**Tilt-tray sorting robot for clothing warehouses**

**Who and why**
- Warehouse operators sort bagged garments by hand. They want a fleet of small robots that each carry one item over a deck and tip it into a chute.
- The operator runs the fleet and pays for repairs, so site staff must be able to do the common jobs.

**Targets**
- 1,500 robots a year, at a build cost of no more than €1,200.
- Payload 5 kg: bags up to 340 x 280 mm, or rigid cartons up to 280 mm long.
- Tips over one long side within 1 s, clearing chute rims 80 mm above the deck. The tray stays level or tipped without power.
- At least 2.5 m/s, and 2 m/s² with a full tray.
- 4 hours' running per charge.
- No more than 14 kg, so that one person can lift it off the deck.
- Battery or tyre changed in 10 minutes with hex keys, on a dead robot.

**What it must fit**
- Deck cells 500 mm square: it turns on the spot inside one.
- Feed stations leave 240 mm of height over the deck.
- Tile joints have steps of up to 2 mm. The deck has a magnetic mat, and a 13.56 MHz tag in each cell.
- Existing docks: two sprung pins, 32 mm apart and 87 mm above the deck, reach out 35 mm and give 29.4 V, 8 A.

**Safety and surroundings**
- Stop category 1 to IEC 60204-1. Guards stand 3 m from the lanes; the robot must stop within that, even if its supply fails.
- Dry indoor air with textile lint. People keep off the running deck.

**Maker**
- A light-machinery firm with its own sheet-metal and machining shop.
- A tool that serves one part must pay back within a year. Final assembly is by hand.

**Design reasoning**

**What the deck and the load ask for**

At the mass limit the loaded robot weighs 14 + 5 = 19 kg. Accelerating at 2 m/s² takes 38 N, or 19 N at each of two driven tyres. On a 120 mm wheel that is 1.14 N m, and 2.5 m/s is 400 rpm.

The tray sets the outline. It is 418 x 336 mm, centred 16 mm behind the axle, and its rear corner sweeps a radius of about 245 mm. The turning circle is therefore 489 mm in a 500 mm cell. The body is 466 x 384 mm, and with the tray level the robot is 209 mm high.

**Two driven wheels, four casters**

Wheels on the centre line let the robot turn on the spot. Rigidly mounted, they could hang free over a dip while the casters carry the body, so they are sprung, with 4 mm of travel each way.

Sprung wheels hold the body poorly against roll. With only one caster front and rear, 5 kg on the lip (49 N at 165 mm) makes 8.1 N m, while the springs return about 1.6 N m over their whole travel. Four casters stand wide instead, at 105 to 112 mm from the centre line. The lip load then overhangs by 60 mm, or 2.9 N m, against about 40 N x 0.105 m = 4.2 N m from the body weight left on the casters.

Each tyre is pressed down by its drive's own 22 N and two springs of 8.7 N (0.67 N/mm, compressed 13 mm), 40 N in all. A U-shaped bracket reaches round the wheel to two ball-bushing blocks on 8 mm rods, 160 mm apart and in the plane of the tyre. Rods at the motor's face would be 31 mm off that plane and put 1.2 N m of camber moment on the bushings.

**Torque inside the wheel**

A gearless hub motor would have to give 1.14 N m, over three times the 0.32 N m of a standard 57 mm, 100 W servo. The cost limit favours the standard servo and a reduction. A planetary set fits inside the wheel: sun 18, planets 45, ring 108 teeth, so 6 to 1. The wheel gets about 1.8 N m rated and 500 rpm, which is 3.1 m/s.

The planet carrier stands still and bolts to the motor, so it also carries the wheel's bearings. These sit on both sides of the tyre's middle. Peak torque of 5.4 N m at the ring's 43 mm pitch radius is 125 N, shared by three planets. The gears are steel, with hardened sun and planets. Their teeth are straight, so that the ring can be broached, which keeps cost down.

The controller holds each wheel to 1.5 N m. That is 25 N at the tyre and needs a friction of 0.63.

**Tipping without a brake**

With 5 kg at the tray's centre, 142 mm from the hinge, the payload asks 7.0 N m. The tray and its arms, about 1.3 kg, add 1.8 N m. Directly on the hinge, a gearmotor rated at 7.5 N m would run above its rating, and it would need a brake to hold.

A 35 mm crank and a 112 mm link push the lift arm 70 mm from the hinge instead. The crank then needs about 8.8 x 35/70 = 4.4 N m. It swings 186 degrees and passes a dead centre by about 4 degrees at each end, where it lies on an acetal stop. The tray is locked level, stays up when tipped, and starts and stops softly. At 350 degrees a second the stroke takes 0.53 s plus ramps.

The hinge lies near the lip, so at 60 degrees the lip is still about 140 mm above the deck. Two inductive sensors see the crank at its ends. The tray needs no wires.

**Frame and shells at 1,500 a year**

A casting tool of, say, €60,000 would add €40 to each robot in its payback year. The frame is therefore laser-cut and folded 5052 aluminium: a 4 mm chassis and a 3 mm upper plate, joined by four posts and the four guide rods. If the chassis alone carried 17 kg midway between casters 255 mm apart, its weakest section would see about 42 MPa.

Skirt, cover and tray are ABS mouldings about 3 mm thick, for their curved shapes; quotes must show that each tool pays back within a year. The light strips are moulded polycarbonate. The battery hatch is flat, so it is cut from sheet. Hub parts are turned from 6061, with the bearing seats and pilots of each piece cut in one chucking.

**Power, stopping and the dock**

The bought 25.2 V, 8 Ah battery holds 202 Wh, which allows 50 W on average over 4 hours. Two plated pads behind a rear window meet the dock's pins. Their faces lie 29.5 mm inside the robot's rearmost edge, so pins that reach 35 mm are pressed in by 5.5 mm.

On a stop the drivers brake the wheel motors, and timers, not in the model yet, must cut the drive supply after 1.5 s. At 17 kg, 50 N gives 2.9 m/s². From 3.1 m/s that is 1.7 m, plus 0.16 m for a 50 ms delay. If the supply fails, a relay drops and lays the drive rail on a 1.2 ohm resistor, which brakes the motors.

The tag reader hangs 12 mm above the deck in a window of the chassis, beside the row of magnetic sensors. Most power cables run below the upper plate, and most signal cables come down through its grommets. The cables to each sprung motor end in a free bend.

**Built in layers, opened from two sides**

Drives, caster units and the lower boards go onto the chassis, then the upper plate with the tilt unit. The harness follows, then skirt, cover, battery, hinge and tray.

For the battery, one thumb screw frees the tray from the locked lift arm. The tray swings up by hand and is propped on the same screw. Two hatch screws, the plug and two strap screws then release the pack. For a tyre, four screws drop the skirt and three more free the tyre ring, which slides off the closed hub without opening the gears. The control board and lamps are slower to reach: tray, hinge and cover must come off.

**Check against the brief**

- Build cost: not costed; a priced parts list must show €1,200 or less before release. Standard servos, straight teeth and tool-free frame parts serve it.
- Volume: the processes are usual for 1,500 a year; the shop's hours are to be worked out.
- Payload: the tilt drive is met, at 4.4 of 7.5 N m with the load centred and about 6.9 with it 100 mm nearer the back wall; the 15 N m peak covers acceleration. Cartons of 280 mm pass the lip. The largest bags lie flat, but the end walls curl in to about 310 mm there, so their sliding out is to be tested, and the walls cut lower if they catch.
- Tipping: 0.53 s, with 0.47 s left for ramps, met; lip at 140 mm, though bags slide on over the cover's shoulder, whose edge is at least 87 mm up there. The tipped floor aims at an 80 mm rim only 10 mm off the robot's side, so the gap to the chute must be asked of the operator, and a wider one bridged by an apron; holding without power, met by the dead centres.
- Speed: 2.5 m/s once capped for the stop below, of the 3.1 m/s that the drive can reach, met. Acceleration: 2.9 m/s² before drag; the 2 m/s² asked need a friction of 17/40 = 0.43, to be tested on the mat.
- Running time: to be tested against the 50 W average.
- Mass: about 12 of 14 kg, met.
- Battery and tyre changes: hex keys and no power, met, though the robot must stand on blocks for a tyre; 10 minutes, to be tested.
- Cell: 489 mm, with only 5 mm to spare all round. Whether the robot turns that close to the cell's middle isn't shown; if not, the tray needs rounder corners.
- Feed height: 209 of 240 mm, met if the operator confirms that no load is over 69 mm high.
- Tile steps: clearance met, with 4 mm of wheel travel and 7.8 mm under the lowest screw heads; crossing them at speed on 40 mm caster wheels is to be tested.
- Mat and tags: reading to be tested.
- Dock: pads 87 mm up, 32 mm apart and within reach, met. The pins land on the pads' screw heads, so the contact is to be tested, and the screws moved if it is poor.
- Stop category 1: to be tested once the timers are in. From 3.1 m/s a controlled stop takes about 1.9 m. A stop on the resistor alone is estimated at up to 2.8 m, a thin margin to be tested. The controller must therefore cap the speed at 2.5 m/s, which is still to be programmed and shortens that stop to about 2.8 x 2.5/3.1 = 2.3 m. No robot may be released without this cap.
- Lint: the wheels are sealed and the link's slot has a raised lip; to be tested.

Some weak spots stay open. In a 4 mm dip a tyre's load falls to about 34 N, and full torque then needs a friction of 0.74; on a slicker mat its limit must drop. With the tray tipped and 5 kg on the lip, the roll margin almost vanishes, so the casters must stand wider. A full load more than about 70 mm off centre along the robot may lift two casters in a hard stop, which must be made gentler. The nip between tipped tray and cover is unguarded, and relies on people keeping off the deck. Opening one of the deck's gates therefore halts every robot by radio, and none moves again until it is reset from outside the guards. The gates' switches and the reset button belong to the deck, and no robot may run before they work; the operator has yet to confirm them. A tray caught in mid-stroke would sink once its power is cut, so on a stop the controller must first run it on to a dead centre (still to be programmed), for which the 1.5 s before the cut are enough. If the supply or the controller itself fails in mid-stroke, the tray still sinks; if it sinks fast enough to hurt, the gearmotor needs a brake.

design.py (build123d, millimetres) builds the pieces and their assembly, and ends with product, the parts list, where each made piece names the folder of its shop programs. Its other words: bodies: what moves as one, the first standing still; joins: how the copies of a body hold; joints: a tree, each at 0 in the pose drawn; stops: copies that meet at the end of a range; loops: pins that close a linkage; couples: gears, screws, belts and cables; rolls: how it runs on the floor; springs: their two ends; cables: drawn only; order: each copy with the way it comes from, and how far; show: about six seconds of the product at work; along: threaded on before the wire is fixed; carries: the load of its use; yearly: how many are made in a year; spec: the ratings, loads, sizes and flows of such a product; drives: what moves each axis; tools: tool points with their payload. Part 1 of 3:

FILE: design.py
"""Tilt-tray sorting robot: two sprung wheels with planetary hubs, four casters, and a tray that a crank tips to one side.

The front is toward -x, the tray's open side toward -y, and the origin lies on the deck between the wheels.
"""
import functools
import math

from build123d import *


# ---------------------------------------------------------------- skin
# A row is a plan outline: front, rear, half width, height at x = 0, climb toward the rear, fullness of the ends.
WALL = 3
STRAIGHT = 70  # half length of the flat sides
CLIMB = 0.065  # the seam rises toward the rear
SEAM_Z, LAP = 97, 2
SKIRT_Z, TOP_Z = 9, 144
SKIRT_HALF, SKIRT_LEAN = 173, 7
LEAN = math.tan(math.radians(SKIRT_LEAN))
SKIRT_WALL = [(197, 199, SKIRT_HALF, SKIRT_Z, 0, 2.45), (226, 212, SKIRT_HALF + 76 * LEAN, SKIRT_Z + 76, 0.04, 2.45)]
SKIRT_FLARE = [(229.4, 229.4, 188.4, SEAM_Z, CLIMB, 2.4), (229.5, 229.5, 188.5, SEAM_Z + LAP, CLIMB, 2.4)]
SKIRT_WALL_IN = [(193.4, 195.8, SKIRT_HALF - WALL - LEAN, SKIRT_Z - 1, 0, 2.45), (222.9, 209, SKIRT_HALF - WALL + 77 * LEAN, SKIRT_Z + 77, 0.04, 2.45)]
SKIRT_FLARE_IN = [(226.3, 226, 185.3, SEAM_Z + 1, CLIMB, 2.4), (226.8, 226.8, 185.8, SEAM_Z + LAP + 1, CLIMB, 2.4)]
# Each side steps out to a cheek, along a crease that sweeps from under the front corner up into the flare.
CREASE = [(-130, -8), (-100, 23), (-75, 40), (-45, 53), (-15, 65), (20, 76), (50, 83), (80, 89), (120, 95), (160, 100)]  # x, height
CHEEK_STEP, CHEEK_FLANK, CHEEK_SHORT, CHEEK_RISE = 2.5, 10, (5, 18), 10
COVER_BAND = (233, 233, 192, SEAM_Z, CLIMB, 2.4)
COVER_BAND_IN = (230.3, 230.3, 189.3, SEAM_Z - 1, CLIMB, 2.4)
SHOULDER = [(232.5, 232.5, 191.5, 101, CLIMB, 2.4), (206, 225, 180, 122, 0.04, 2.5), (174, 212, 162, 141, 0, 2.6), (162, 200, 151, TOP_Z, 0, 2.6)]
SHOULDER_IN = [(229.9, 229.9, 188.9, 99.5, CLIMB, 2.4), (204, 222.6, 177.6, 120, 0.04, 2.5), (172.2, 210, 160, 138.6, 0, 2.6), (161, 199, 150, TOP_Z - WALL, 0, 2.6)]
LAMP_FRONT, LAMP_REAR = (-142, 3, 11), (165, 3, 7)  # light strips: x of the ends, height there, height in the middle
LAMP_SEAM, LAMP_SEAM_DEEP = 1, 0.6  # the open seam over the front strip
WELL_D, WELL_BOSS, WELL_FLOOR = 8.6, 13.4, 2.5
SIDE_WELL_X, SIDE_WELL_Y, TAB_Z = 72, 176, 102
FRONT_WELL, WELL_HOLE = (-167, 89), 5
EAR_X, EAR_Z = 60, 24  # screws low in the skirt's sides
PRY_W, PRY_DEPTH = 12, 7
EYE_AT, EYE_TURN, EYE_D, EYE_DEPTH = (-191, 112, 46), 30, 24, 15  # round holes in the front corners
PORT_W, PORT_H, PORT_Z = 66, 22, 87  # charging window in the rear
GATE_D = 6
HATCH, HATCH_R, HATCH_LEDGE, HATCH_PLAY = (126, 156), 12, 8, 0.3  # over the battery, under the tray

TRAY_X, TRAY_Z = 16, 167
TRAY_HALF_L, TRAY_HALF_W, TRAY_STRAIGHT, TRAY_FULL = 209, 168, 112, 3.0
RIM_H, NOTCH_H, BACK_H = 42, 31, 30
TRAY_BLEND, TRAY_EDGE, TRAY_DRAFT = 7, 7, 1.5  # radii between floor and wall, inside and outside
RIM = [(-176, 2), (-158, 2.6), (-106, RIM_H), (-60, RIM_H), (-50, NOTCH_H), (50, NOTCH_H), (60, RIM_H), (138, RIM_H), (160, BACK_H), (176, BACK_H)]  # y, height
GRIP_PITCH, GRIP_COUNT, GRIP_W, GRIP_H, GRIP_Y = 10, 31, 2.4, 0.7, (-150, 140)  # ribs on the tray's floor
MOUNT_X, MOUNT_Y, MOUNT_H = 100, 75, 7  # tray inserts
UNDER_X, UNDER_Y, UNDER_W = (-150, -MOUNT_X, 0, MOUNT_X, 150), (-114, 0, 112), 1.8  # ribs under the tray

# ---------------------------------------------------------------- frame
CLEAR = {3: 3.4, 4: 4.5, 5: 5.5, 8: 9}
TAP_DRILL = {3: 2.5, 4: 3.3, 5: 4.2, 8: 6.8}
SINK = {3: 6.72, 4: 8.96}  # heads to ISO 10642
CLINCH = {4: (5.4, 7.9), 5: (6.4, 8.7)}  # hole and body of a self-clinching nut
STANDOFF_D = 4.2
BASE_Z, BASE_T, BASE_R = 10, 4, 5
BASE_TOP = BASE_Z + BASE_T
BASE_EDGE = [(112, 158), (157, 127), (181, 80), (190, 0)]
WHEEL_BAY = (47, 123)
EAR_MID, EAR_W, EAR_L, EAR_R = 64, 20, 18.5, 6  # the skirt's ears are rounded, to clear a tyre that is drawn off
DECK_Z, DECK_T, DECK_R = 122, 3, 4
DECK_TOP = DECK_Z + DECK_T
DECK_FRONT, DECK_REAR = [(-104, 152), (-150, 124), (-175, 88), (-183, 0)], [(130, 152), (168, 133), (187, 100)]
DECK_BAY = (34, 124)
TAB_W, TAB_LEG, TAB_TIP = 20, 162.5, 182
# The casters stand wide, so that a parcel at the lip can't heel the robot, and swivel well clear of the buttons; each post is the nut of a caster's stem.
CASTER_FRONT, CASTER_REAR = (119, 112), (136, 105)
CASTER_H, CASTER_D, TRAIL, CASTER_BAY, CASTER_STEM, CASTER_SPACER = 52, 40, 14, 72, 25, (8.4, 15, 10)
HAT_W, HAT_T, HAT_LEG, HAT_HOLE, HAT_TIP, HAT_FLAT = 30, 3, 39.5, 51, 58, 7
HAT_SHIFT = (-10, 12)  # a front bracket's legs step aside, from the drive and from the battery
HAT_HIGH = CASTER_H + CASTER_SPACER[2]  # the spacer lies under a front bracket, and on a rear one
POST_Z, POST_FLATS, POST_FACE, POST_THREADS = HAT_HIGH + HAT_T, 13, 12, {8: 15, 5: 12}
POST_L = DECK_Z - POST_Z
BUTTON_BACK, BUTTON_D, BUTTON_EAR = 13, 16, 26
BUTTON_THREAD, BUTTON_BODY, BUTTON_L = 14, 22, 34  # behind the panel: thread, body, and the hooded plug on its terminals
GROMMETS, GROMMET_D = [(18, -14), (112, 48), (-140, 56)], 20

# ---------------------------------------------------------------- wheel drives
# Sizes along a wheel's axis count outward from the motor's face.
WHEEL_D, TRACK, TYRE_W, TYRE_T = 120, 290, 22, 5
AXLE_Z, TYRE_MID = WHEEL_D / 2, 31
MOTOR_Y = TRACK / 2 - TYRE_MID
MOTOR_D, MOTOR_L, MOTOR_PCD, MOTOR_SHAFT, PILOT_D, PILOT_H = 57, 98, 38.9, 8, 25, 2
MOTOR_SOCKET = (9, 34, -86)
MODULE, SUN_Z, PLANET_Z, BACKLASH = 0.8, 18, 45, 0.06
RING_Z = SUN_Z + 2 * PLANET_Z
ORBIT = MODULE * (SUN_Z + PLANET_Z) / 2
GEAR_AT, GEAR_W = 26, 8
GEAR_END = GEAR_AT + GEAR_W
RELIEF_R, RELIEF = ORBIT + MODULE * (PLANET_Z + 4) / 2, 1  # wheel cover and rim stand clear of the planets' teeth
SUN_AT, SUN_HUB, SUN_PIN_AT, SUN_PIN = 15, 12, 20, 2.5
CAGE_D, CAGE_AT, CAGE_FACE, CAGE_BORE, SPIGOT_D, CAGE_POSTS = 80, 18, 25, 20, 29, 34
MOTOR_SEAT, HEAD_BORE = 19.5, 8
PIN_D, PIN_SEAT, PIN_SLIP, PIN_AT, PIN_L, SPACER_L = 5, 4.97, 5.03, 20, 18, 2.5  # h8 pins, pressed into the carrier; the planets' bearings push on
CAP_AT, CAP_T, CAP_SUNK, CAP_STUD, CAP_THREAD = 35, 4, 2.2, 6, 8
BIG, SMALL, PLANET_BEARING = (50, 65, 7), (10, 19, 5), (5, 16, 5)  # bearings 6810, 6800, 625
BIG_AT, SMALL_AT = 10, 40
# In wheel and planets the outer rings turn under their load: these are C3 bearings, in seats of N7 in the aluminium hub and N6 in the planets. The inner rings slide on.
# The bearings of hinge and link are a light press. Each seat has the least size of its band.
TIGHT, BIG_TIGHT, SLIP, END_FLOAT, LEAD_IN = 0.01, 0.038, 0.01, 0.2, 0.5
RIM_TIGHT, PLANET_TIGHT = 0.028, 0.02
BIG_SEAT, RIM_SEAT, SMALL_SEAT, PLANET_SEAT = BIG[1] - BIG_TIGHT, SMALL[1] - RIM_TIGHT, SMALL[1] - TIGHT, PLANET_BEARING[1] - PLANET_TIGHT
BIG_STUB, SMALL_STUB = BIG[0] - SLIP, SMALL[0] - SLIP
SEAL, SEAL_LIP = (50, 58, 4), (55, 1)
SEAL_TRACK = SEAL[0] - 0.05  # with its hard anodising it still passes through the bearing, whose seat is masked
RING_D, RING_BOLTS, RING_PLAY, RING_EDGE = 102, 47.5, 0.05, 0.5
CLOCK_PIN, CLOCK_SEAT, CLOCK_SLIP, CLOCK_TURN, CLOCK_DEEP = (3, 16), 2.98, 3.1, 30, 5  # a solid dowel, pressed into the wheel cover; ring gear and rim slip over it
RIM_AT, RIM_END = TYRE_MID - TYRE_W / 2, TYRE_MID + TYRE_W / 2
BAND_D, BAND_BORE, BAND_FLANGE = WHEEL_D - 2 * TYRE_T, 106, (84, 3)  # the ring that carries the tyre slides off the closed hub, inside the cover
BAND_SEAT, BAND_RELIEF = 8, 0.4  # it is centred on a short seat, and is loose on the rim beyond that
RIM_D = BAND_BORE - RING_PLAY
FORK_T, FORK_HALF, FORK_H, FORK_L = 4, 69, 64, 50
BLOCK, BLOCK_AXIS, BLOCK_HOLES, BLOCK_EARS = (22, 58, 34), 11, (42, 24), 18  # SC8LUU: the long bushing bears the wheel's camber moment
ROD_X, ROD_D, ROD_L, ROD_THREAD, ROD_EDGE, TRAVEL = FORK_HALF + BLOCK_AXIS, 8, DECK_Z - BASE_TOP, 10, 0.5, 4
ROD_HOLE = 4.8  # with play: the rods are screwed tight only when they stand in their bushings
BLOCK_TOP, BLOCK_FOOT = AXLE_Z + BLOCK[1] / 2, AXLE_Z - BLOCK[1] / 2
GUIDE_L, GUIDE_D, GUIDE_FLANGE = DECK_Z - BLOCK_TOP - TRAVEL, 11.3, (17, 2)
# A tyre carries 40 N, 22 of them its drive's weight. The other 43 N stay on the casters, and hold the body level against the wheels' rated torque and 5 kg at the lip.
# Damping grease in the guides' bores calms the wheels' hop.
SPRING_D, SPRING_WIRE, SPRING_COILS, SPRING_FREE = 15, 1.2, 12, 44
SPRING_L = DECK_Z - BLOCK_TOP - GUIDE_FLANGE[1]
STOP = (7.7, 16, BLOCK_FOOT - TRAVEL - BASE_TOP)  # the rubber stop grips its rod and stands on the chassis

# ---------------------------------------------------------------- tilt
HINGE_Y, HINGE_Z, TIP, OVER_CENTRE = -142, 154, 60, 0.1  # the tray goes so much further as the crank passes a dead centre
HINGE_SPAN, HINGE_T, HINGE_R = 146, 10, 12
HINGE_FOOT, HINGE_SCREWS, HINGE_TOP = (-132, -98), (-122, -106), 144
SHAFT_D, SHAFT_HALF, SHAFT_EDGE, CLIP = 10, 165, 0.8, (8, 16, 1)  # shafting sold ground to h6; clips DIN 6799 8
ARM_T, ARM_R, ARM_Z, ARM_H, ARM_END, ARM_SCREWS = 8, 10, 146, 10, 112, (-60, -20, 20, 60)
SHIM, SHIM_FLOAT = (10.1, 13, 1), 0.25
ARM_IN = HINGE_SPAN + HINGE_T / 2 + 1 + SHIM[2] + SHIM_FLOAT
ARM_OUT = ARM_IN + ARM_T
CLIP_AT = ARM_OUT + 0.5  # room for the carrier's bends to stray
CARRIER_T, CARRIER_Y = 2, (-122, 118)  # the sheet under the tray
CARRIER_SLANT = (76, 94)  # its flanges end in a slant: y at their lower edge and at the bend
CARRIER_GATE_HOLE = 10  # room for the vestige of the tray's gate
CARRIER_TOP = TRAY_Z - MOUNT_H
CARRIER_Z = CARRIER_TOP - CARRIER_T
BUFFER_Y, BUFFER_D, BUFFER_H, BUFFER_STUD = 100, 15, 20, 10  # washers under the buffers set the tray level
BUFFER_Z = ARM_Z - BUFFER_H
LIFT_X, LIFT_T, LIFT_R, LIFT_PIN = 48, 10, 8, (-72, 152)
LIFT_END, LIFT_THREAD, LIFT_TAB = CARRIER_Y[1] + CARRIER_T, 10, 20
# Hand release: the carrier lies on the lift arm, and one thumb screw through its tab is all that ties them. Taken out, it frees the tray
# to be swung up without power; stood in a hole of the arm, it props the tray open
THUMB_NECK, THUMB_HEAD, PROP_AT, PROP_HOLE = (7, 20), (10, 10), 21, 4.2
# Crank, link, gearmotor, crank stop and end sensors
# The crank ends 4 degrees past a dead centre each way, on its stop: the level tray is locked, and the tipped one stays up without power.
CRANK_AT, CRANK_R, LINK_L, CRANK_SWING = (-42, 81), 35, 112, 186
LINK_T, LINK_W, LINK_EYE, LINK_BEARING, LINK_FLANGE = 3, 14, 11, (8, 16, 5), 1.1  # bearing F688
BOLT_D, KEEPER_D, KEEPER_T, KEEPER_COLLAR, KEEPER_SPIGOT = 6, 19, 2, 10, (8.008, 2.3)  # the spacers are pressed into the bearing (m5), and their flanges keep the link on
LINK_SEAT = LINK_BEARING[1] - TIGHT
LINK_X = LIFT_X - SPACER_L - LINK_BEARING[2]
LINK_MID = LINK_X + LINK_BEARING[2] / 2
CRANK_HUB, CRANK_END, KEY = 13, 9, (3, 3, 10)  # key to DIN 6885
TILT_X, TILT_T, TILT_W, TILT_FOOT, TILT_END = 66, 4, 90, 40, 108
TILT_BOLTS = [(x, CRANK_AT[0] + y) for x in (84, 100) for y in (-34, 34)]
HEAD_D, HEAD_L, HEAD_PCD, HEAD_SHAFT = 42, 120, 35, 10
KEYWAY, KEY_SEAT = HEAD_SHAFT / 2 + 1.4, HEAD_SHAFT / 2 - 1.8 + KEY[1] / 2
CHOCK_R, CHOCK_T, CHOCK_SCREWS = (22.5, 36), 12, (29.5, 32)  # the crank stop: inner and outer radius; radius and half angle of its screws
SENSOR_R, SENSOR_EARLY, SENSOR_GAP, SENSOR_L = 29, 12, 1, 30
SLOT_Y, SLOT_W = (-95, -57), 14  # the link's way through the cover
CRANK_WAY_X, CRANK_WAY_Y = (35, 60), (-97, -43)  # the way of crank and link through the upper plate

# ---------------------------------------------------------------- supply and boards
BATTERY, BATTERY_X = (72, 134, 99), -77
HANDLE, PACK_SOCKET, XT60, PLUG, PLUG_GRIP = (14, 48, 17), (20, -4), (8.2, 15.6, 7), (18, 16, 14), 0.05
CRADLE_T, CRADLE_W, CRADLE_H, CRADLE_TAB, CRADLE_TAB_Y, CRADLE_SCREWS, PAD_T = 2, 56, 24, 28, 36, 48, 6
BATTERY_Z = BASE_TOP + CRADLE_T + PAD_T
CRADLE_PLAY, STRAP_W, STRAP_Y, STRAP_SCREWS = 1, 24, -40, 46
CHARGE_X, CHARGE_EAR, CHARGE_BLOCK, CHARGE_SCREWS = 196, 96, (92, 24, 6), 39
CONTACT, CONTACT_PITCH, CONTACT_SUNK = (22, 14, 3), 32, 1.5
CONTACT_SLEEVE, SLEEVE_HOLE, LUG_T, LUG_L, LUG_BARREL = 5, 5.1, 0.8, 14, 4.5  # contact, sleeve and ring terminal are clamped metal on metal
PCB_T = 1.6
POWER, POWER_AT, POWER_HOLES = (120, 76), (126, 0, BASE_Z + 16), (110, 66)
CONTROL, CONTROL_AT, CONTROL_HOLES = (110, 80), (27, 50, DECK_Z + 8), (100, 70)
NAV, NAV_AT, NAV_HOLES, NAV_WINDOW = (30, 168), (47, 0, BASE_Z + 6), 158, (18, 142)
# The tag reader hangs from a plastic holder, down in a window of the chassis that runs on into the navigation board's: the plate keeps 15 from its loop.
READER, READER_HOLES, READER_CAN, READER_PLUG, FERRITE_T = (40, 60), 44, (-4, 0), (13, -6), 0.5
READER_WINDOW, READER_Z = (68, 104), BASE_TOP - FERRITE_T - PCB_T
HOLDER, HOLDER_SCREWS, HOLDER_WINDOW = (58, 140), 62, (36, 30)
LAMP, LAMP_HOLES, LAMP_AT = (16, 100), 80, [(-197, 101), (208, 121)]
# Where each plug stands on its board.
POWER_PLUGS = {"battery": (-52, 12), "right": (-25, 28), "left": (-13, 28), "tilt": (-1, 28), "charge": (53, 6), "power": (-44, -31), "stop": (-44, 31), "link": (23, 32)}
CONTROL_PLUGS = {"left": (-20, -33), "right": (-9, -33), "nav": (3, -33), "reader": (16, -33), "link": (48, -21), "tilt": (48, -8), "level": (47, 3), "tipped": (47, 14), "rear": (48, 24), "front": (-48, 24)}
# Cable clips as place and turn: on the chassis, under the upper plate, and on it.
TIE_H, TIES_LOW, TIES_UNDER, TIES_OVER = 8, [(-45, -94, 0), (-45, 94, 0), (45, -94, 0), (45, 94, 0)], [(44, 22, 0), (64, 12, 0), (123, -20, 90)], [(-70, 77, 0), (150, 64, 0)]
NAV_PLUG, LAMP_PLUG = (6, 59), (0, 0)


# ---------------------------------------------------------------- helpers
def polar(radius, angle, centre=(0, 0)):
    return centre[0] + radius * math.cos(math.radians(angle)), centre[1] + radius * math.sin(math.radians(angle))


def corners(x, y):
    return [(a * x, b * y) for a in (-1, 1) for b in (-1, 1)]


def facing(point, way):
    return Plane(origin=point, z_dir=way).location


def level_crank():
    """Where the crank points, from +y toward +z, when the tray is level and the linkage has folded over."""
    pin = Vector(LIFT_PIN) - Vector(CRANK_AT)
    return 360 + math.degrees(math.atan2(pin.Y, pin.X) - math.acos((CRANK_R ** 2 + pin.length ** 2 - LINK_L ** 2) / (2 * CRANK_R * pin.length)))


def outline(front, rear, half, z, climb, full, straight=STRAIGHT, lean=0.0):
    """A row as a wire: two bowed ends between two straight sides. With lean, the sides stay in one leaning plane."""
    edges = []
    for way, tip in ((-1, front), (1, rear)):
        points = []
        for k in range(17):
            across, along = math.sin(math.pi * (k / 16 - 0.5)), abs(math.cos(math.pi * (k / 16 - 0.5)))
            reach = (along ** full + abs(across) ** full) ** (-1 / full)
            x = way * (straight + (tip - straight) * reach * along)
            points.append(Vector(x, way * (half + lean * climb * x) * reach * across, z + climb * x))
        ways = [Vector(way, -lean * climb, way * climb), Vector(-way, -lean * climb, -way * climb)]
        edges.append(Edge.make_spline(points, [w * 0.1 * (tip - straight) * 2 for w in ways], parameters=list(range(17)), scale=False))
        edges.append(Edge.make_line(points[-1], (-way * straight, way * (half - lean * climb * way * straight), z - way * climb * straight)))
    return Wire(edges)


def stack(*runs):
    """One solid from lofts that stand on each other; a run of two outlines is ruled, a longer one smooth."""
    lofts = [Solid.make_loft(run, len(run) == 2) for run in runs]
    return lofts[0].fuse(*lofts[1:]).solid() if len(lofts) > 1 else lofts[0]


def shoulder(rows):
    """Outlines along the curve that four rows steer."""
    weights = [((1 - t) ** 3, 3 * t * (1 - t) ** 2, 3 * t * t * (1 - t), t ** 3) for t in (k / 6 for k in range(7))]
    return [outline(*(sum(w * row[i] for w, row in zip(four, rows)) for i in range(6))) for four in weights]


def on_wall(wall, x, z, proud):
    """A point of the skirt's wall on the +y side, moved outward by proud."""
    (*low, half, foot, _, full), (*high, _, top, climb, _) = wall
    tip = low[x > 0] + (high[x > 0] - low[x > 0]) * (z - foot) / (top + climb * x - foot)
    return Vector(x, (half + (z - foot) * LEAN) * (1 - (max(abs(x) - STRAIGHT, 0) / (tip - STRAIGHT)) ** full) ** (1 / full) + proud, z)


def cheeks(wall):
    """A wider and shorter wall, cut back below the crease; its ends run out in the corners and its top in the flare."""
    low, high = [(front - CHEEK_SHORT[0], rear - CHEEK_SHORT[1], half + CHEEK_STEP, *rest) for front, rear, half, *rest in wall]
    top = [a + (b - a) * (1 + CHEEK_RISE / (high[3] - low[3])) for a, b in zip(low, high)]
    section = lambda x, z: [on_wall(wall, x, z - CHEEK_FLANK, -CHEEK_STEP / 2), on_wall(wall, x, z + 2 * CHEEK_FLANK, 2.5 * CHEEK_STEP), Vector(x, 220, -40), on_wall(wall, x, -40, -20)]
    below = Solid.make_loft([Wire.make_polygon(section(x, z)) for x, z in CREASE])
    return Solid.make_loft([outline(*row, lean=LEAN) for row in (low, top)], True).cut(below, below.mirror(Plane.XZ))


@functools.cache
def skirt_body(inside=False):
    wall, flare = (SKIRT_WALL_IN, SKIRT_FLARE_IN) if inside else (SKIRT_WALL, SKIRT_FLARE)
    rows = [outline(*row, lean=LEAN) for row in wall] + [outline(*row) for row in flare]
    return Solid.make_loft(rows, True).fuse(cheeks(wall)).solid()


@functools.cache
def cover_body(inside=0):
    """inside: the share of the wall that is taken off, or True for all of it."""
    band, *steer = [[a + (b - a) * inside for a, b in zip(*pair)] for pair in zip([COVER_BAND, *SHOULDER], [COVER_BAND_IN, *SHOULDER_IN])]
    rows = shoulder(steer)
    return stack([outline(*band), rows[0]], rows)


@functools.cache
def tray_body(inside=False):
    """Rows as inset and height: the blend from the floor, then the wall, which opens upward by 2 degrees."""
    wall, radius = (WALL, TRAY_BLEND) if inside else (0, TRAY_EDGE)
    blend = [polar(radius, turn, (TRAY_DRAFT + wall + radius, wall + radius)) for turn in (268, 246, 224, 202, 182)]
    rows = [outline(TRAY_HALF_L - inset, TRAY_HALF_L - inset, TRAY_HALF_W - inset, z, 0, TRAY_FULL, TRAY_STRAIGHT) for inset, z in [(blend[0][0], wall), *blend[1:], (wall, RIM_H + 3 + wall)]]
    return stack(rows[:-1], rows[-2:])


def prism(plane, points, half):
    """A polygon pushed out by half to both sides of its plane."""
    with BuildPart() as part:
        with BuildSketch(plane):
            Polygon(*points, align=None)
        extrude(amount=half, both=True)
    return part.part


def lamp_notch(end, low, high):
    """The room that a light strip takes in the cover's edge."""
    way, tip = math.copysign(1, end), COVER_BAND[0]
    seam = lambda x, up: (x, SEAM_Z + CLIMB * x + up)
    far = tip + 60
    return prism(Plane.XZ, [seam(end - way * 4, -5), seam(way * far, -5), seam(way * far, low + (high - low) * (far - abs(end)) / (tip - abs(end))), seam(end, low)], 260)


def folded(path, thick, radius):
    """The section of bent sheet about its middle line."""
    with BuildSketch() as section:
        with BuildLine():
            FilletPolyline(*path, radius=radius + thick / 2)
        trace(line_width=thick)
    return section.sketch


def turned(profile):
    """A profile of (radius, height) about z."""
    with BuildPart() as part:
        with BuildSketch(Plane.XZ):
            Polygon(*profile, align=None)
        revolve(axis=Axis.Z)
    return part.part


def sleeve(bore, outside, length, start=0):
    with BuildPart() as part:
        with BuildSketch(Plane.XY.offset(start)):
            Circle(outside / 2)
            Circle(bore / 2, mode=Mode.SUBTRACT)
        extrude(amount=length)
    return part.part


def tapped(size, depth):
    """A blind tapped hole down from z = 0, with the run-out and point of its drill."""
    core, floor = TAP_DRILL[size] / 2, depth + 0.6 * size
    return turned([(0, 0), (size / 2, 0), (size / 2, -depth), (core, -depth), (core, -floor), (0, -floor - 0.6 * core)])


def blind(d, depth):
    """A drilled hole down from z = 0, with the point of its drill."""
    return turned([(0, 0), (d / 2, 0), (d / 2, -depth), (0, -depth - 0.3 * d)])


def reamed_eye(d, thick):
    """A bore through a plate, with a lead-in at both ends."""
    return turned([(0, 0), (d / 2 + LEAD_IN, 0), (d / 2, LEAD_IN), (d / 2, thick - LEAD_IN), (d / 2 + LEAD_IN, thick), (0, thick)])


def tooth_flanks(teeth, inner, outer, play):
    """For each tooth of an involute wheel, three points of each flank from the inner to the outer radius."""
    base = MODULE * teeth / 2 * math.cos(math.radians(20))
    unwound = lambda r: math.degrees(math.tan(a := math.acos(min(base / r, 1))) - a)
    half = lambda r: 90 / teeth - math.degrees(play / (MODULE * teeth)) + unwound(MODULE * teeth / 2) - unwound(r)
    radii = [max(inner, base), (max(inner, base) + outer) / 2, outer]
    for k in range(teeth):
        turn = k * 360 / teeth
        yield polar(inner, turn - half(radii[0])), [polar(r, turn - half(r)) for r in radii], [polar(r, turn + half(r)) for r in radii[::-1]], polar(inner, turn + half(radii[0]))


def gear(teeth, below=1.25, above=1.0, play=BACKLASH):
    """The outline of a spur wheel with a tooth on +x."""
    pitch = MODULE * teeth / 2
    flanks, edges = list(tooth_flanks(teeth, pitch - below * MODULE, pitch + above * MODULE, play)), []
    for (foot, up, down, heel), after in zip(flanks, flanks[1:] + flanks[:1]):
        edges += [Edge.make_three_point_arc(*up), Edge.make_three_point_arc(*down)]
        edges += [Edge.make_line(a, b) for a, b in ((foot, up[0]), (up[2], down[0]), (down[2], heel), (heel, after[0])) if math.dist(a, b) > 1e-6]
    return Face(Wire(edges))


def two_eyes(length, first, second):
    """Two circles on the x axis and their common tangents."""
    turn = math.degrees(math.acos((first - second) / length))
    with BuildSketch() as sketch:
        with BuildLine():
            ThreePointArc(polar(first, turn), (-first, 0), polar(first, -turn))
            Line(polar(first, -turn), polar(second, -turn, (length, 0)))
            ThreePointArc(polar(second, -turn, (length, 0)), (length + second, 0), polar(second, turn, (length, 0)))
            Line(polar(second, turn, (length, 0)), polar(first, turn))
        make_face()
    return sketch.sketch


# ---------------------------------------------------------------- places that several pieces share
RODS = corners(ROD_X, TRACK / 2)
CASTERS = corners(*CASTER_FRONT)[:2] + corners(*CASTER_REAR)[2:]
HATS = [Pos(*at) * Rot(0, 0, turn) for at, turn in zip(CASTERS, (180, 180, -90, 0))]
BAYS = [Pos(*at) * Rot(0, 0, turn) for at, turn in zip(CASTERS, (240, 120, -45, 45))]  # x points outward
FRONT_FEET, REAR_FEET = [[(-HAT_HOLE, first), (second, -HAT_HOLE)] for first, second in (HAT_SHIFT, (0, 0))]
HAT_SCREWS = [tuple((hat * Pos(*at)).position)[:2] for hat, feet in zip(HATS, (FRONT_FEET, [(x, -y) for x, y in FRONT_FEET], REAR_FEET, REAR_FEET)) for at in feet]
WELLS = [(x, y, TAB_Z) for x, y in corners(SIDE_WELL_X, SIDE_WELL_Y)] + [(FRONT_WELL[0], side * FRONT_WELL[1], DECK_TOP) for side in (-1, 1)]
SKIRT_SCREWS = [Plane(origin=(x, side * (SKIRT_HALF + (EAR_Z - SKIRT_Z) * LEAN), EAR_Z), z_dir=(0, side, -LEAN)) for x, side in corners(EAR_X, 1)]
EYES = [Plane(origin=(EYE_AT[0], side * EYE_AT[1], EYE_AT[2]), x_dir=(0, 0, 1), z_dir=(*polar(1, 180 - side * EYE_TURN), 0)) for side in (-1, 1)]
HINGES = [TRAY_X - HINGE_SPAN, TRAY_X + HINGE_SPAN]
HINGE_BOLTS = [(x, y) for x in HINGES for y in HINGE_SCREWS]
BUFFERS = [(TRAY_X + side * (ARM_IN + ARM_T / 2), BUFFER_Y) for side in (-1, 1)]
MOUNTS = corners(MOUNT_X, MOUNT_Y)
POWER_POSTS = [(POWER_AT[0] + x, POWER_AT[1] + y) for x, y in corners(POWER_HOLES[0] / 2, POWER_HOLES[1] / 2)]
CONTROL_POSTS = [(CONTROL_AT[0] + x, CONTROL_AT[1] + y) for x, y in corners(CONTROL_HOLES[0] / 2, CONTROL_HOLES[1] / 2)]
NAV_POSTS = [(NAV_AT[0], side * NAV_HOLES / 2) for side in (-1, 1)]
READER_BOLTS = [(0, side * READER_HOLES / 2) for side in (-1, 1)]
HOLDER_BOLTS = [(0, side * HOLDER_SCREWS) for side in (-1, 1)]
LAMP_BOSSES = [(x, side * LAMP_HOLES / 2, z) for x, z in LAMP_AT for side in (-1, 1)]
CRADLE_BOLTS = [(BATTERY_X, side * CRADLE_SCREWS) for side in (-1, 1)]
STRAP_BOLTS = [(BATTERY_X + side * STRAP_SCREWS, STRAP_Y) for side in (-1, 1)]
HATCH_BOLTS = [(BATTERY_X, side * (HATCH[1] - HATCH_LEDGE) / 2) for side in (-1, 1)]
MOTOR_BOLTS = [polar(MOTOR_PCD / 2, 45 + 90 * k) for k in range(4)]
PLANET_TURNS = [90, 210, 330]
PLANETS = [polar(ORBIT, turn) for turn in PLANET_TURNS]
CAGE_BOLTS = [polar(CAGE_POSTS, turn - 60) for turn in PLANET_TURNS]
WHEEL_BOLTS = [polar(RING_BOLTS, 60 * k) for k in range(6)]
TYRE_BOLTS = [polar(RING_BOLTS, CLOCK_TURN + 60 + 120 * k) for k in range(3)]
CLOCK_AT = polar(RING_BOLTS, CLOCK_TURN)
BLOCK_BOLTS = [(y, TYRE_MID + z) for y, z in corners(BLOCK_HOLES[0] / 2, BLOCK_HOLES[1] / 2)]
HEAD_BOLTS = [polar(HEAD_PCD / 2, 45 + 90 * k) for k in range(4)]
CRANK_LEVEL = level_crank()
CRANK_IDLE = (360 - CRANK_SWING) / 2  # half of the arc that the crank never enters
CHOCK_BOLTS = [polar(CHOCK_SCREWS[0], CRANK_LEVEL + CRANK_IDLE + side * CHOCK_SCREWS[1], CRANK_AT) for side in (-1, 1)]
SENSORS = [polar(SENSOR_R, turn, CRANK_AT) for turn in (CRANK_LEVEL - SENSOR_EARLY, CRANK_LEVEL - CRANK_SWING + SENSOR_EARLY)]
DECK_NUTS = WELLS + [(x, y, DECK_TOP) for x, y in HINGE_BOLTS + BUFFERS + STRAP_BOLTS]
CONTACTS = [side * CONTACT_PITCH / 2 for side in (-1, 1)]


# ---------------------------------------------------------------- shells
def charging_window():
    with BuildPart() as port:
        with BuildSketch(Plane.YZ.offset(CHARGE_X)):
            with Locations((0, PORT_Z)):
                RectangleRounded(PORT_W, PORT_H, 5)
        extrude(amount=100, taper=-1)
    return port.part


def pry_slots():
    floor = lambda x: SEAM_Z + CLIMB * x - PRY_DEPTH
    return [prism(Plane.XZ, [(x - PRY_W / 2, floor(x)), (x + PRY_W / 2, floor(x)), (x + PRY_W / 2 + 1, floor(x) + 15), (x - PRY_W / 2 - 1, floor(x) + 15)], 200) for x in (-EAR_X, EAR_X)]


def make_skirt():
    cuts = [skirt_body(True), charging_window(), *pry_slots()]
    with BuildPart() as part:
        add(skirt_body())
        add(cuts, mode=Mode.SUBTRACT)
        with Locations(*EYES):
            Cylinder(EYE_D / 2, 2 * EYE_DEPTH, mode=Mode.SUBTRACT)
        with Locations(*SKIRT_SCREWS):
            Cylinder(CLEAR[4] / 2, 4 * WALL, mode=Mode.SUBTRACT)
    return part.part


def hatch_outline(more):
    return RectangleRounded(HATCH[0] + 2 * more, HATCH[1] + 2 * more, HATCH_R + more)


def cover_bosses():
    """Inside the cover: the screw wells' walls, the lamp boards' bosses with their pilot holes, and the hatch's ledge."""
    wells = [Pos(x, y, z) * Solid.make_cone(WELL_BOSS / 2, WELL_BOSS / 2 + 0.6, 34) for x, y, z in WELLS]
    lamp = turned([(1.2, 0), (3, 0), (3.25, 24), (0.98, 24)])
    with BuildPart() as ledge:
        with BuildSketch(Plane((BATTERY_X, 0, TOP_Z - 2 * WALL))):
            hatch_outline(WALL)
        extrude(amount=WALL + 1, taper=-2)
    return wells + [Pos(at) * lamp for at in LAMP_BOSSES] + [ledge.part]


def cover_openings():
    """Screw wells, the ways for hinge blocks, buffers and link, and the hatch's opening with its rebate and two holes for inserts."""
    well = turned([(0, -1), (WELL_HOLE / 2, -1), (WELL_HOLE / 2 + 0.05, WELL_FLOOR), (WELL_D / 2, WELL_FLOOR), (WELL_D / 2 + 0.8, 45), (0, 45)])
    with BuildPart() as ways:
        with BuildSketch(Plane.XY.offset(DECK_TOP + 3)):
            with Locations(*[(x, (HINGE_Y - 2 + HINGE_FOOT[1] + 1) / 2) for x in HINGES]):
                RectangleRounded(HINGE_T + 2, HINGE_FOOT[1] - HINGE_Y + 3, 2)
            with Locations(*BUFFERS):
                Circle(BUFFER_D / 2 + 1)
            with Locations((LINK_MID, sum(SLOT_Y) / 2)):
                RectangleRounded(SLOT_W - 1, SLOT_Y[1] - SLOT_Y[0] - 1, 3)
        extrude(amount=25, taper=-2)
        for depth, more in ((WALL, HATCH_PLAY), (2 * WALL + 1, -HATCH_LEDGE)):
            with BuildSketch(Plane((BATTERY_X, 0, TOP_Z - depth))):
                hatch_outline(more)
            extrude(amount=depth + 1, taper=-2)
        with Locations(*[(x, y, TOP_Z - 2 * WALL - 1) for x, y in HATCH_BOLTS]):
            Cylinder(2, WALL + 2, align=(Align.CENTER, Align.CENTER, Align.MIN))
    return [Pos(at) * well for at in WELLS] + list(ways.solids())


def cover_lips():
    """On top: a lip that keeps lint out of the link's slot, and the pad of the gate"""
    with BuildPart() as lips:
        with BuildSketch(Plane.XY.offset(TOP_Z - 1)):
            with Locations((LINK_MID, sum(SLOT_Y) / 2)):
                RectangleRounded(SLOT_W + 4, SLOT_Y[1] - SLOT_Y[0] + 4, 5)
            Circle(GATE_D / 2 + 1)
        extrude(amount=2, taper=5)
    return list(lips.solids())


def make_cover():
    room, lips = cover_body(True).cut(*cover_bosses()), cover_lips()
    cuts = [*cover_openings(), lamp_notch(*LAMP_FRONT), lamp_notch(*LAMP_REAR)]
    with BuildPart() as part:
        add([cover_body(), *lips])
        add(room, mode=Mode.SUBTRACT)
        add(cuts, mode=Mode.SUBTRACT)
    return part.part


def make_battery_hatch():
    with BuildPart() as part:
        with BuildSketch():
            hatch_outline(0)
            with Locations(*[(0, y) for _, y in HATCH_BOLTS]):
                Circle(CLEAR[3] / 2, mode=Mode.SUBTRACT)
            with Locations((HATCH[0] / 4, HATCH[1] / 2)):  # a notch to lift it by
                SlotOverall(18, HATCH_LEDGE, mode=Mode.SUBTRACT)
        extrude(amount=WALL)
    return part.part


def open_seam(end, low, high):
    """A rebate along a light strip's upper edge, which runs out past its ends."""
    past, rise = 10, (high - low) / (COVER_BAND[0] - abs(end))
    over, under = (lamp_notch(end - math.copysign(past, end), low - past * rise + up, high + up) for up in (LAMP_SEAM, -LAMP_SEAM))
    return over.cut(under, cover_body(LAMP_SEAM_DEEP / WALL))


def light_strip(sizes, rebates=()):
    notch = lamp_notch(*sizes)
    with BuildPart() as part:
        add(cover_body())
        add(notch, mode=Mode.INTERSECT)
        add([cover_body(True), *rebates], mode=Mode.SUBTRACT)
    return part.part


def make_front_light():
    return light_strip(LAMP_FRONT, [open_seam(*LAMP_FRONT)])


def make_rear_light():
    return light_strip(LAMP_REAR)


def above_rim():
    return prism(Plane.YZ, [(-260, RIM[0][1]), *RIM, (260, RIM[-1][1]), (260, 120), (-260, 120)], 300)


def tray_grips():
    with BuildPart() as ribs:
        with BuildSketch(Plane.XY.offset(WALL - 0.3)):
            with Locations((0, sum(GRIP_Y) / 2)), GridLocations(GRIP_PITCH, 0, GRIP_COUNT, 1):
                Rectangle(GRIP_W + 0.4, GRIP_Y[1] - GRIP_Y[0])
        extrude(amount=GRIP_H + 0.3, taper=35)
    return list(ribs.solids())


def tray_underside():
    """Ribs, the gate's pad, and four bosses for M4 heat-set inserts."""
    with BuildPart() as ribs:
        for plane, places, ends in ((Plane.XZ, UNDER_X, (-UNDER_Y[-1], -UNDER_Y[0])), (Plane.YZ, UNDER_Y, (UNDER_X[0], UNDER_X[-1]))):
            with BuildSketch(plane.offset(ends[0])):
                with Locations(*[(at, -MOUNT_H) for at in places]):
                    Polygon((-UNDER_W / 2 + 0.15, 0), (UNDER_W / 2 - 0.15, 0), (UNDER_W / 2, MOUNT_H + 1), (-UNDER_W / 2, MOUNT_H + 1), align=None)
            extrude(amount=ends[1] - ends[0])
        up = (Align.CENTER, Align.CENTER, Align.MIN)
        with Locations(*[(x, y, -MOUNT_H) for x, y in corners(UNDER_X[-1], 1) for y in [UNDER_Y[0] if y < 0 else UNDER_Y[-1]]]):
            Cone(1.5, 1.7, MOUNT_H + 1, align=up)
        with Locations((0, 0, -MOUNT_H)):
            Cone(2.1, 2.3, MOUNT_H + 1, align=up)
        with Locations(*[(x, y, -MOUNT_H) for x, y in MOUNTS]):
            Cone(4.5, 4.7, MOUNT_H + 1, align=up)
            Cylinder(2.5, MOUNT_H, align=up, mode=Mode.SUBTRACT)
    return ribs.part


def make_tray():
    room, rim, under = tray_body(True).cut(*tray_grips()), above_rim(), tray_underside()
    with BuildPart() as part:
        add([tray_body(), under])
        add(room, mode=Mode.SUBTRACT)
        add(rim, mode=Mode.SUBTRACT)
    return part.part


# ---------------------------------------------------------------- frame
def base_ear(side):
    corner = SKIRT_HALF - WALL + (BASE_Z + BASE_T / 2 - SKIRT_Z) * LEAN - BASE_T / 2 * math.hypot(1, LEAN)
    path = [(BASE_EDGE[0][1] - 2, BASE_Z + BASE_T / 2), (corner, BASE_Z + BASE_T / 2), polar(EAR_L, 90 - SKIRT_LEAN, (corner, BASE_Z + BASE_T / 2))]
    return folded([(side * y, z) for y, z in path], BASE_T, BASE_R)


def make_chassis():
    ears = [Plane.YZ.offset(x) * base_ear(side) for x, side in corners(EAR_MID, 1)]
    with BuildPart() as part:
        with BuildSketch(Plane.XY.offset(BASE_Z)) as plate:
            with BuildLine():
                side, bend, end, tip = BASE_EDGE
                for a, b in corners(1, 1):
                    ThreePointArc(*[(a * x, b * y) for x, y in (side, bend, end)])
                for a in (-1, 1):
                    ThreePointArc((a * end[0], end[1]), (a * tip[0], 0), (a * end[0], -end[1]))
                    Line((-side[0], a * side[1]), (side[0], a * side[1]))
            make_face()
            with Locations(*[(0, a * (WHEEL_BAY[1] + 30)) for a in (-1, 1)]):
                RectangleRounded(2 * WHEEL_BAY[0], 60, 5, mode=Mode.SUBTRACT)
            with Locations(*BAYS):
                SlotCenterPoint((CASTER_D / 2, 0), (0, 0), CASTER_BAY, mode=Mode.SUBTRACT)
            fillet(plate.vertices(Select.LAST).filter_by(lambda v: min(math.dist((v.X, v.Y), at) for at in CASTERS) > CASTER_BAY / 2 + 1), BASE_R)
            with Locations(NAV_AT[:2]):
                RectangleRounded(*NAV_WINDOW, 5, mode=Mode.SUBTRACT)
            with Locations((-READER_WINDOW[0] / 2, 0)):
                RectangleRounded(READER_WINDOW[0] / 2 + NAV_AT[0], READER_WINDOW[1], 5, align=(Align.MIN, Align.CENTER), mode=Mode.SUBTRACT)
        extrude(amount=BASE_T)
        for section in ears:
            extrude(section, amount=EAR_W / 2, both=True)
        fillet(part.edges().filter_by(lambda e: abs(e.length - BASE_T) < 0.01).group_by(Axis.Z)[-1], EAR_R)
        with Locations(*[screw.offset(-WALL - BASE_T / 2) for screw in SKIRT_SCREWS]):
            Cylinder(2, BASE_T + 1, mode=Mode.SUBTRACT)
        with Locations(*upright(HAT_SCREWS, BASE_Z, DOWN)):
            CounterSinkHole(CLEAR[4] / 2, SINK[4] / 2, BASE_T, 90)
        for size, places in ((STANDOFF_D, POWER_POSTS + NAV_POSTS), (ROD_HOLE, RODS), (4, CRADLE_BOLTS + HOLDER_BOLTS)):
            with Locations(*[(x, y, BASE_TOP) for x, y in places]):
                Hole(size / 2, BASE_T)
    return part.part


def make_upper_plate():
    mid, low = DECK_Z + DECK_T / 2, TAB_Z - DECK_T / 2
    tab = lambda side: folded([(side * y, z) for y, z in ((DECK_FRONT[0][1] - 2, mid), (TAB_LEG, mid), (TAB_LEG, low), (TAB_TIP, low))], DECK_T, DECK_R)
    tabs = [Plane.YZ.offset(x) * tab(side) for x, side in corners(SIDE_WELL_X, 1)]
    ear = Plane.XZ * folded([(DECK_REAR[-1][0] - 2, mid), (CHARGE_X - DECK_T / 2, mid), (CHARGE_X - DECK_T / 2, PORT_Z - 14)], DECK_T, DECK_R)
    with BuildPart() as part:
        with BuildSketch(Plane.XY.offset(DECK_Z)):
            with BuildLine():
                for side in (-1, 1):
                    ThreePointArc(*[(x, side * y) for x, y in DECK_FRONT[:3]])
                    ThreePointArc(*[(x, side * y) for x, y in DECK_REAR])
                    Line(*[(x, side * y) for x, y in (DECK_FRONT[0], DECK_REAR[0])])
                ThreePointArc(DECK_FRONT[2], DECK_FRONT[3], (DECK_FRONT[2][0], -DECK_FRONT[2][1]))
                Line(DECK_REAR[2], (DECK_REAR[2][0], -DECK_REAR[2][1]))
            make_face()
            with Locations(*[(0, side * (DECK_BAY[1] + 30)) for side in (-1, 1)]):
                RectangleRounded(2 * DECK_BAY[0], 60, 5, mode=Mode.SUBTRACT)
            with Locations((BATTERY_X, 0)):
                RectangleRounded(BATTERY[0] + 4, BATTERY[1] + 4, 4, mode=Mode.SUBTRACT)
            with Locations((BATTERY_X + BATTERY[0] / 2, PACK_SOCKET[1])):  # the way of the battery's lead
                RectangleRounded(52, 18, 4, mode=Mode.SUBTRACT)
            with Locations((CONTROL_AT[0], CONTROL_AT[1] + 18)):  # no metal under the antenna
                RectangleRounded(80, 76, 8, mode=Mode.SUBTRACT)
            with Locations((sum(CRANK_WAY_X) / 2, sum(CRANK_WAY_Y) / 2)):
                RectangleRounded(CRANK_WAY_X[1] - CRANK_WAY_X[0], CRANK_WAY_Y[1] - CRANK_WAY_Y[0], 4, mode=Mode.SUBTRACT)
            with Locations(*GROMMETS):
                Circle(GROMMET_D / 2, mode=Mode.SUBTRACT)
        extrude(amount=DECK_T)
        for section in tabs:
            extrude(section, amount=TAB_W / 2, both=True)
        extrude(ear, amount=CHARGE_EAR / 2, both=True)
        for size, places in ((ROD_HOLE, RODS), (CLEAR[5], CASTERS + TILT_BOLTS), (STANDOFF_D, CONTROL_POSTS)):
            with Locations(*[(x, y, DECK_TOP) for x, y in places]):
                Hole(size / 2, DECK_T)
        with Locations(*DECK_NUTS):
            Hole(CLINCH[4][0] / 2, DECK_T)
        with BuildSketch(Plane.YZ.offset(CHARGE_X)):  # no metal near the live terminals
            with Locations((0, PORT_Z - 11)):
                RectangleRounded(CONTACT_PITCH + 18, 40, 4)
        extrude(amount=-DECK_T, mode=Mode.SUBTRACT)
        with Locations(Plane.YZ.offset(CHARGE_X)), Locations(*[(side * CHARGE_SCREWS, PORT_Z) for side in (-1, 1)]):
            Hole(1.5, DECK_T)
    return part.part


def make_post():
    """Hexagon bar, with M8 in its foot for the caster's stem and M5 in its top."""
    r = POST_FACE / 2
    ends, foot, top = turned([(0, 0), (r, 0), (r + 2, 2), (r + 2, POST_L - 2), (r, POST_L), (0, POST_L)]), *(tapped(*thread) for thread in POST_THREADS.items())
    with BuildPart() as part:
        with BuildSketch():
            RegularPolygon(POST_FLATS / 2, 6, major_radius=False)
        extrude(amount=POST_L)
        add(ends, mode=Mode.INTERSECT)
        with Locations(Rot(180, 0, 0)):
            add(foot, mode=Mode.SUBTRACT)
        with Locations((0, 0, POST_L)):
            add(top, mode=Mode.SUBTRACT)
    return part.part


def make_guide_rod():
    hole = tapped(4, ROD_THREAD)
    with BuildPart() as part:
        Cylinder(ROD_D / 2, ROD_L, align=(Align.CENTER, Align.CENTER, Align.MIN))
        chamfer(part.edges().filter_by(GeomType.CIRCLE), ROD_EDGE)
        with Locations(Pos(0, 0, ROD_L), Rot(180, 0, 0)):
            add(hole, mode=Mode.SUBTRACT)
    return part.part


def caster_hat(under, feet, nose):
    """A plate over the caster's stem, on two legs at right angles, toward -x and -y; nose is the rest of its outline."""
    foot, top, root, half = BASE_TOP + HAT_T / 2, under + HAT_T / 2, HAT_FLAT - HAT_LEG, HAT_W / 2
    (_, first), (second, _) = feet
    leg = folded([(root + 2, top), (-HAT_LEG, top), (-HAT_LEG, foot), (-HAT_TIP, foot)], HAT_T, HAT_T)
    with BuildPart() as part:
        with BuildSketch(Plane.XY.offset(under)):
            Polygon((root, first + half), (root, first - half), (second - half, root), (second + half, root), *nose, align=None)
        extrude(amount=HAT_T)
        for plane in (Plane.XZ.offset(-first), Plane.YZ.offset(second)):
            extrude(plane * leg, amount=half, both=True)
        with Locations((0, 0, under + HAT_T)):
            Hole(CASTER_SPACER[0] / 2, HAT_T)
        with Locations(*upright(feet, BASE_TOP + HAT_T)):
            Hole(CLINCH[4][0] / 2, HAT_T)
    return part.part


HAT_NOSE = [(HAT_W / 2, 6), (6, HAT_W / 2)]


def make_caster_bracket():
    return caster_hat(CASTER_H, REAR_FEET, HAT_NOSE)


BUTTON_HOLE = BUTTON_D + 0.3

BUTTON_AT = polar(-BUTTON_BACK, EYE_TURN, (-EYE_AT[0] - CASTER_FRONT[0], EYE_AT[1] - CASTER_FRONT[1]))  # the face of the ear, from the caster's stem


def button_seat(hand):
    return Plane(origin=(BUTTON_AT[0], hand * BUTTON_AT[1], EYE_AT[2]), z_dir=(*polar(1, hand * EYE_TURN), 0))


def make_front_caster_bracket():
    """A higher bracket, with an ear that holds a button behind the skirt's round hole."""
    top, leg, place = HAT_HIGH + HAT_T / 2, -HAT_T / 2, Pos(*BUTTON_AT) * Rot(0, 0, EYE_TURN)
    root = [tuple((place * Pos(leg - HAT_FLAT, side * BUTTON_EAR / 2)).position)[:2] for side in (-1, 1)]
    hat = caster_hat(HAT_HIGH, FRONT_FEET, [*root, *[(side * HAT_NOSE[1][0], HAT_NOSE[1][1]) for side in (1, -1)]])
    ear = place * (Plane.XZ * folded([(leg - HAT_FLAT, top), (leg, top), (leg, EYE_AT[2] - BUTTON_EAR / 2)], HAT_T, HAT_T))
    with BuildPart() as part:
        add(hat)
        extrude(ear, amount=BUTTON_EAR / 2, both=True)
        with Locations(button_seat(1)):
            Hole(BUTTON_HOLE / 2, HAT_T)
    return part.part


def make_right_front_caster_bracket():
    """The same blank, folded the other way."""
    left = make_front_caster_bracket()
    with BuildPart() as part:
        add(left)
        mirror(about=Plane.XZ, mode=Mode.REPLACE)
    return part.part


# ---------------------------------------------------------------- wheel drive: z points outward from the motor's face, y up
def make_drive_bracket():
    leg = FORK_HALF - FORK_T / 2
    section = Plane.XZ * folded([(-leg, FORK_L), (-leg, FORK_T / 2), (leg, FORK_T / 2), (leg, FORK_L)], FORK_T, BASE_R)
    with BuildPart() as part:
        extrude(section, amount=FORK_H / 2, both=True)
        with Locations((0, 0, FORK_T)):
            Hole(SPIGOT_D / 2 + 0.15, FORK_T)
            with Locations(*MOTOR_BOLTS):
                Hole(CLEAR[4] / 2, FORK_T)
        with Locations(Plane.YZ), Locations(*BLOCK_BOLTS):
            Cylinder(1.5, 2 * FORK_HALF, mode=Mode.SUBTRACT)
    return part.part


CAGE_OUT = [(SPIGOT_D / 2 - 0.4, 0.5), (SPIGOT_D / 2, 0.9), (SPIGOT_D / 2, FORK_T), (BIG[0] / 2 - 0.8, FORK_T), (SEAL_TRACK / 2, FORK_T + 0.8), (SEAL_TRACK / 2, BIG_AT),
            (BIG_STUB / 2, BIG_AT + LEAD_IN), (BIG_STUB / 2, BIG_AT + BIG[2]), (BIG[0] / 2 + 2, BIG_AT + BIG[2]), (BIG[0] / 2 + 2, CAGE_AT), (CAGE_D / 2, CAGE_AT), (CAGE_D / 2, CAGE_FACE)]
CAGE_IN = [(PILOT_D / 2 + 0.4, 0.5), (PILOT_D / 2, 0.9), (PILOT_D / 2, PILOT_H + 0.5), (CAGE_BORE / 2, PILOT_H + 0.5), (CAGE_BORE / 2, CAGE_FACE)]


def make_planet_carrier():
    blank = turned(CAGE_OUT + CAGE_IN[::-1])
    with BuildPart() as part:
        add(blank)
        with Locations((0, 0, CAGE_FACE)):
            with Locations(*MOTOR_BOLTS):
                CounterBoreHole(CLEAR[4] / 2, HEAD_BORE / 2, CAGE_FACE - MOTOR_SEAT, CAGE_FACE)
            with Locations(*PLANETS):  # reamed for the planet pins
                CounterBoreHole(PIN_D / 2 - 0.1, PIN_SEAT / 2, CAGE_FACE - PIN_AT, CAGE_FACE - PIN_AT + 0.5)
            with Locations(*CAGE_BOLTS):
                Hole(2, CAGE_FACE - CAGE_AT)
    return part.part


CAP_OUT = [(SMALL[0] / 2 - 0.5, SMALL_AT + SMALL[2] - 0.2), (SMALL_STUB / 2, SMALL_AT + SMALL[2] - 0.7), (SMALL_STUB / 2, SMALL_AT - END_FLOAT), (SMALL[0] / 2 + 1.25, SMALL_AT - END_FLOAT),
           (SMALL[0] / 2 + 1.25, CAP_AT + CAP_T), (CAGE_D / 2, CAP_AT + CAP_T), (CAGE_D / 2, CAP_AT)]


def make_carrier_cap():
    blank = turned([(0, CAP_OUT[0][1]), *CAP_OUT, (0, CAP_AT)])
    with BuildPart() as part:
        add(blank)
        with Locations((0, 0, CAP_AT + CAP_T)):
            with Locations(*CAGE_BOLTS):
                CounterBoreHole(CLEAR[4] / 2, HEAD_BORE / 2, CAP_SUNK, CAP_T)
        with Locations(*upright(PLANETS, CAP_AT, DOWN)):
            CounterSinkHole(PIN_SLIP / 2, PIN_SLIP / 2 + LEAD_IN, CAP_T, 90)
    return part.part


SUN_TEETH = (GEAR_AT - 0.5, GEAR_END + 0.5)


def make_sun_gear():
    teeth = Pos(0, 0, SUN_TEETH[0]) * gear(SUN_Z)
    with BuildPart() as part:
        extrude(teeth, amount=SUN_TEETH[1] - SUN_TEETH[0], dir=(0, 0, 1))
        with BuildSketch(Plane.XY.offset(SUN_AT)):
            Circle(SUN_HUB / 2)
        extrude(amount=SUN_TEETH[0] - SUN_AT)
        with Locations((0, 0, SUN_TEETH[1])):
            Hole(MOTOR_SHAFT / 2)
        with Locations(Plane.YZ), Locations((0, SUN_PIN_AT)):
            Cylinder(SUN_PIN / 2, 2 * SUN_HUB, mode=Mode.SUBTRACT)
    return part.part


PLANET_LIP = (GEAR_W - PLANET_BEARING[2]) / 2


def make_planet_gear():
    teeth = gear(PLANET_Z)
    with BuildPart() as part:
        extrude(teeth, amount=GEAR_W, dir=(0, 0, 1))
        with Locations((0, 0, GEAR_W)):
            CounterBoreHole(PLANET_BEARING[1] / 2 - 1, PLANET_SEAT / 2, GEAR_W - PLANET_LIP)
    return part.part


RING_GAPS = dict(below=1.0, above=1.25, play=-BACKLASH)


def make_ring_gear():
    gaps = Rot(0, 0, 180 / RING_Z) * gear(RING_Z, **RING_GAPS)
    with BuildPart() as part:
        with BuildSketch():
            Circle((RING_D - RING_PLAY) / 2)
            add(gaps, mode=Mode.SUBTRACT)
            with Locations(*WHEEL_BOLTS):
                Circle(CLEAR[3] / 2, mode=Mode.SUBTRACT)
            with Locations(CLOCK_AT):
                Circle(CLOCK_SLIP / 2, mode=Mode.SUBTRACT)
        extrude(amount=GEAR_W)
        chamfer(part.edges().filter_by(GeomType.CIRCLE).filter_by(lambda edge: edge.is_closed and edge.radius > RING_BOLTS), RING_EDGE)
    return part.part


SEAL_AT, LID_R, LID_NOSE, LID_STEP = BIG_AT - SEAL[2], (RING_D - RING_PLAY) / 2, 37, 13
LID_AT = SEAL_AT - SEAL_LIP[1]
LID_OUT = [(LID_NOSE - 0.5, LID_AT), (LID_NOSE, LID_AT + 0.5), (LID_NOSE, LID_STEP), (LID_R, LID_STEP), (LID_R, GEAR_AT - LEAD_IN), (LID_R - LEAD_IN, GEAR_AT)]
LID_IN = [(RELIEF_R, GEAR_AT), (RELIEF_R, GEAR_AT - RELIEF), (CAGE_D / 2 + 2.5, GEAR_AT - RELIEF), (CAGE_D / 2 + 2.5, BIG_AT + BIG[2]), (BIG[1] / 2 + LEAD_IN, BIG_AT + BIG[2]),
          (BIG_SEAT / 2, BIG_AT + BIG[2] - LEAD_IN), (BIG_SEAT / 2, BIG_AT), (SEAL[1] / 2 + LEAD_IN, BIG_AT), (SEAL[1] / 2, BIG_AT - LEAD_IN), (SEAL[1] / 2, SEAL_AT), (SEAL_LIP[0] / 2, SEAL_AT), (SEAL_LIP[0] / 2, LID_AT)]
LID_THREAD, CLOCK_DRILL = 7.5, 2.8


def make_wheel_cover():
    blank, hole, pin = turned(LID_OUT + LID_IN), tapped(3, LID_THREAD), blind(CLOCK_DRILL, CLOCK_DEEP + 1)
    with BuildPart() as part:
        add(blank)
        with Locations(*[(x, y, GEAR_AT) for x, y in WHEEL_BOLTS]):
            add(hole, mode=Mode.SUBTRACT)
        with Locations((*CLOCK_AT, GEAR_AT)):
            add(pin, mode=Mode.SUBTRACT)
            CounterSinkHole(CLOCK_SEAT / 2, CLOCK_SEAT / 2 + 0.3, CLOCK_DEEP, 90)
    return part.part


RIM_OUT = [(12, SMALL_AT + SMALL[2] + 3), (18, SMALL_AT + SMALL[2]), (36, RIM_END), (RIM_D / 2 - LEAD_IN, RIM_END), (RIM_D / 2, RIM_END - LEAD_IN), (RIM_D / 2, RIM_AT)]
RIM_IN = [(RING_D / 2 + LEAD_IN, RIM_AT), (RING_D / 2, RIM_AT + LEAD_IN), (RING_D / 2, GEAR_END), (RELIEF_R, GEAR_END), (RELIEF_R, GEAR_END + RELIEF), (CAGE_D / 2 + 3.5, GEAR_END + RELIEF),
          (CAGE_D / 2 + 3.5, SMALL_AT), (SMALL[1] / 2 + 0.4, SMALL_AT), (RIM_SEAT / 2, SMALL_AT + 0.4), (RIM_SEAT / 2, SMALL_AT + SMALL[2]), (SMALL[1] / 2 - 1.5, SMALL_AT + SMALL[2]),
          (SMALL[1] / 2 - 1.5, SMALL_AT + SMALL[2] + 1)]


def make_wheel_rim():
    blank, pin = turned([(0, RIM_OUT[0][1]), *RIM_OUT, *RIM_IN, (0, RIM_IN[-1][1])]), blind(CLOCK_SLIP, CLOCK_DEEP)
    with BuildPart() as part:
        add(blank)
        with Locations(*[(x, y, RIM_END) for x, y in WHEEL_BOLTS]):
            CounterSinkHole(CLEAR[3] / 2, SINK[3] / 2, RIM_END - GEAR_END, 90)
        with Locations(*[(x, y, RIM_END) for x, y in TYRE_BOLTS]):
            Hole(2, RIM_END - GEAR_END)
        with Locations(facing((*CLOCK_AT, GEAR_END), DOWN)):
            add(pin, mode=Mode.SUBTRACT)
    return part.part


BAND_END = RIM_END + BAND_FLANGE[1]
BAND_OUT = [(BAND_D / 2 - 2, BAND_END), (BAND_D / 2, BAND_END - 2), (BAND_D / 2, RIM_AT)]
BAND_LOOSE = BAND_BORE / 2 + BAND_RELIEF
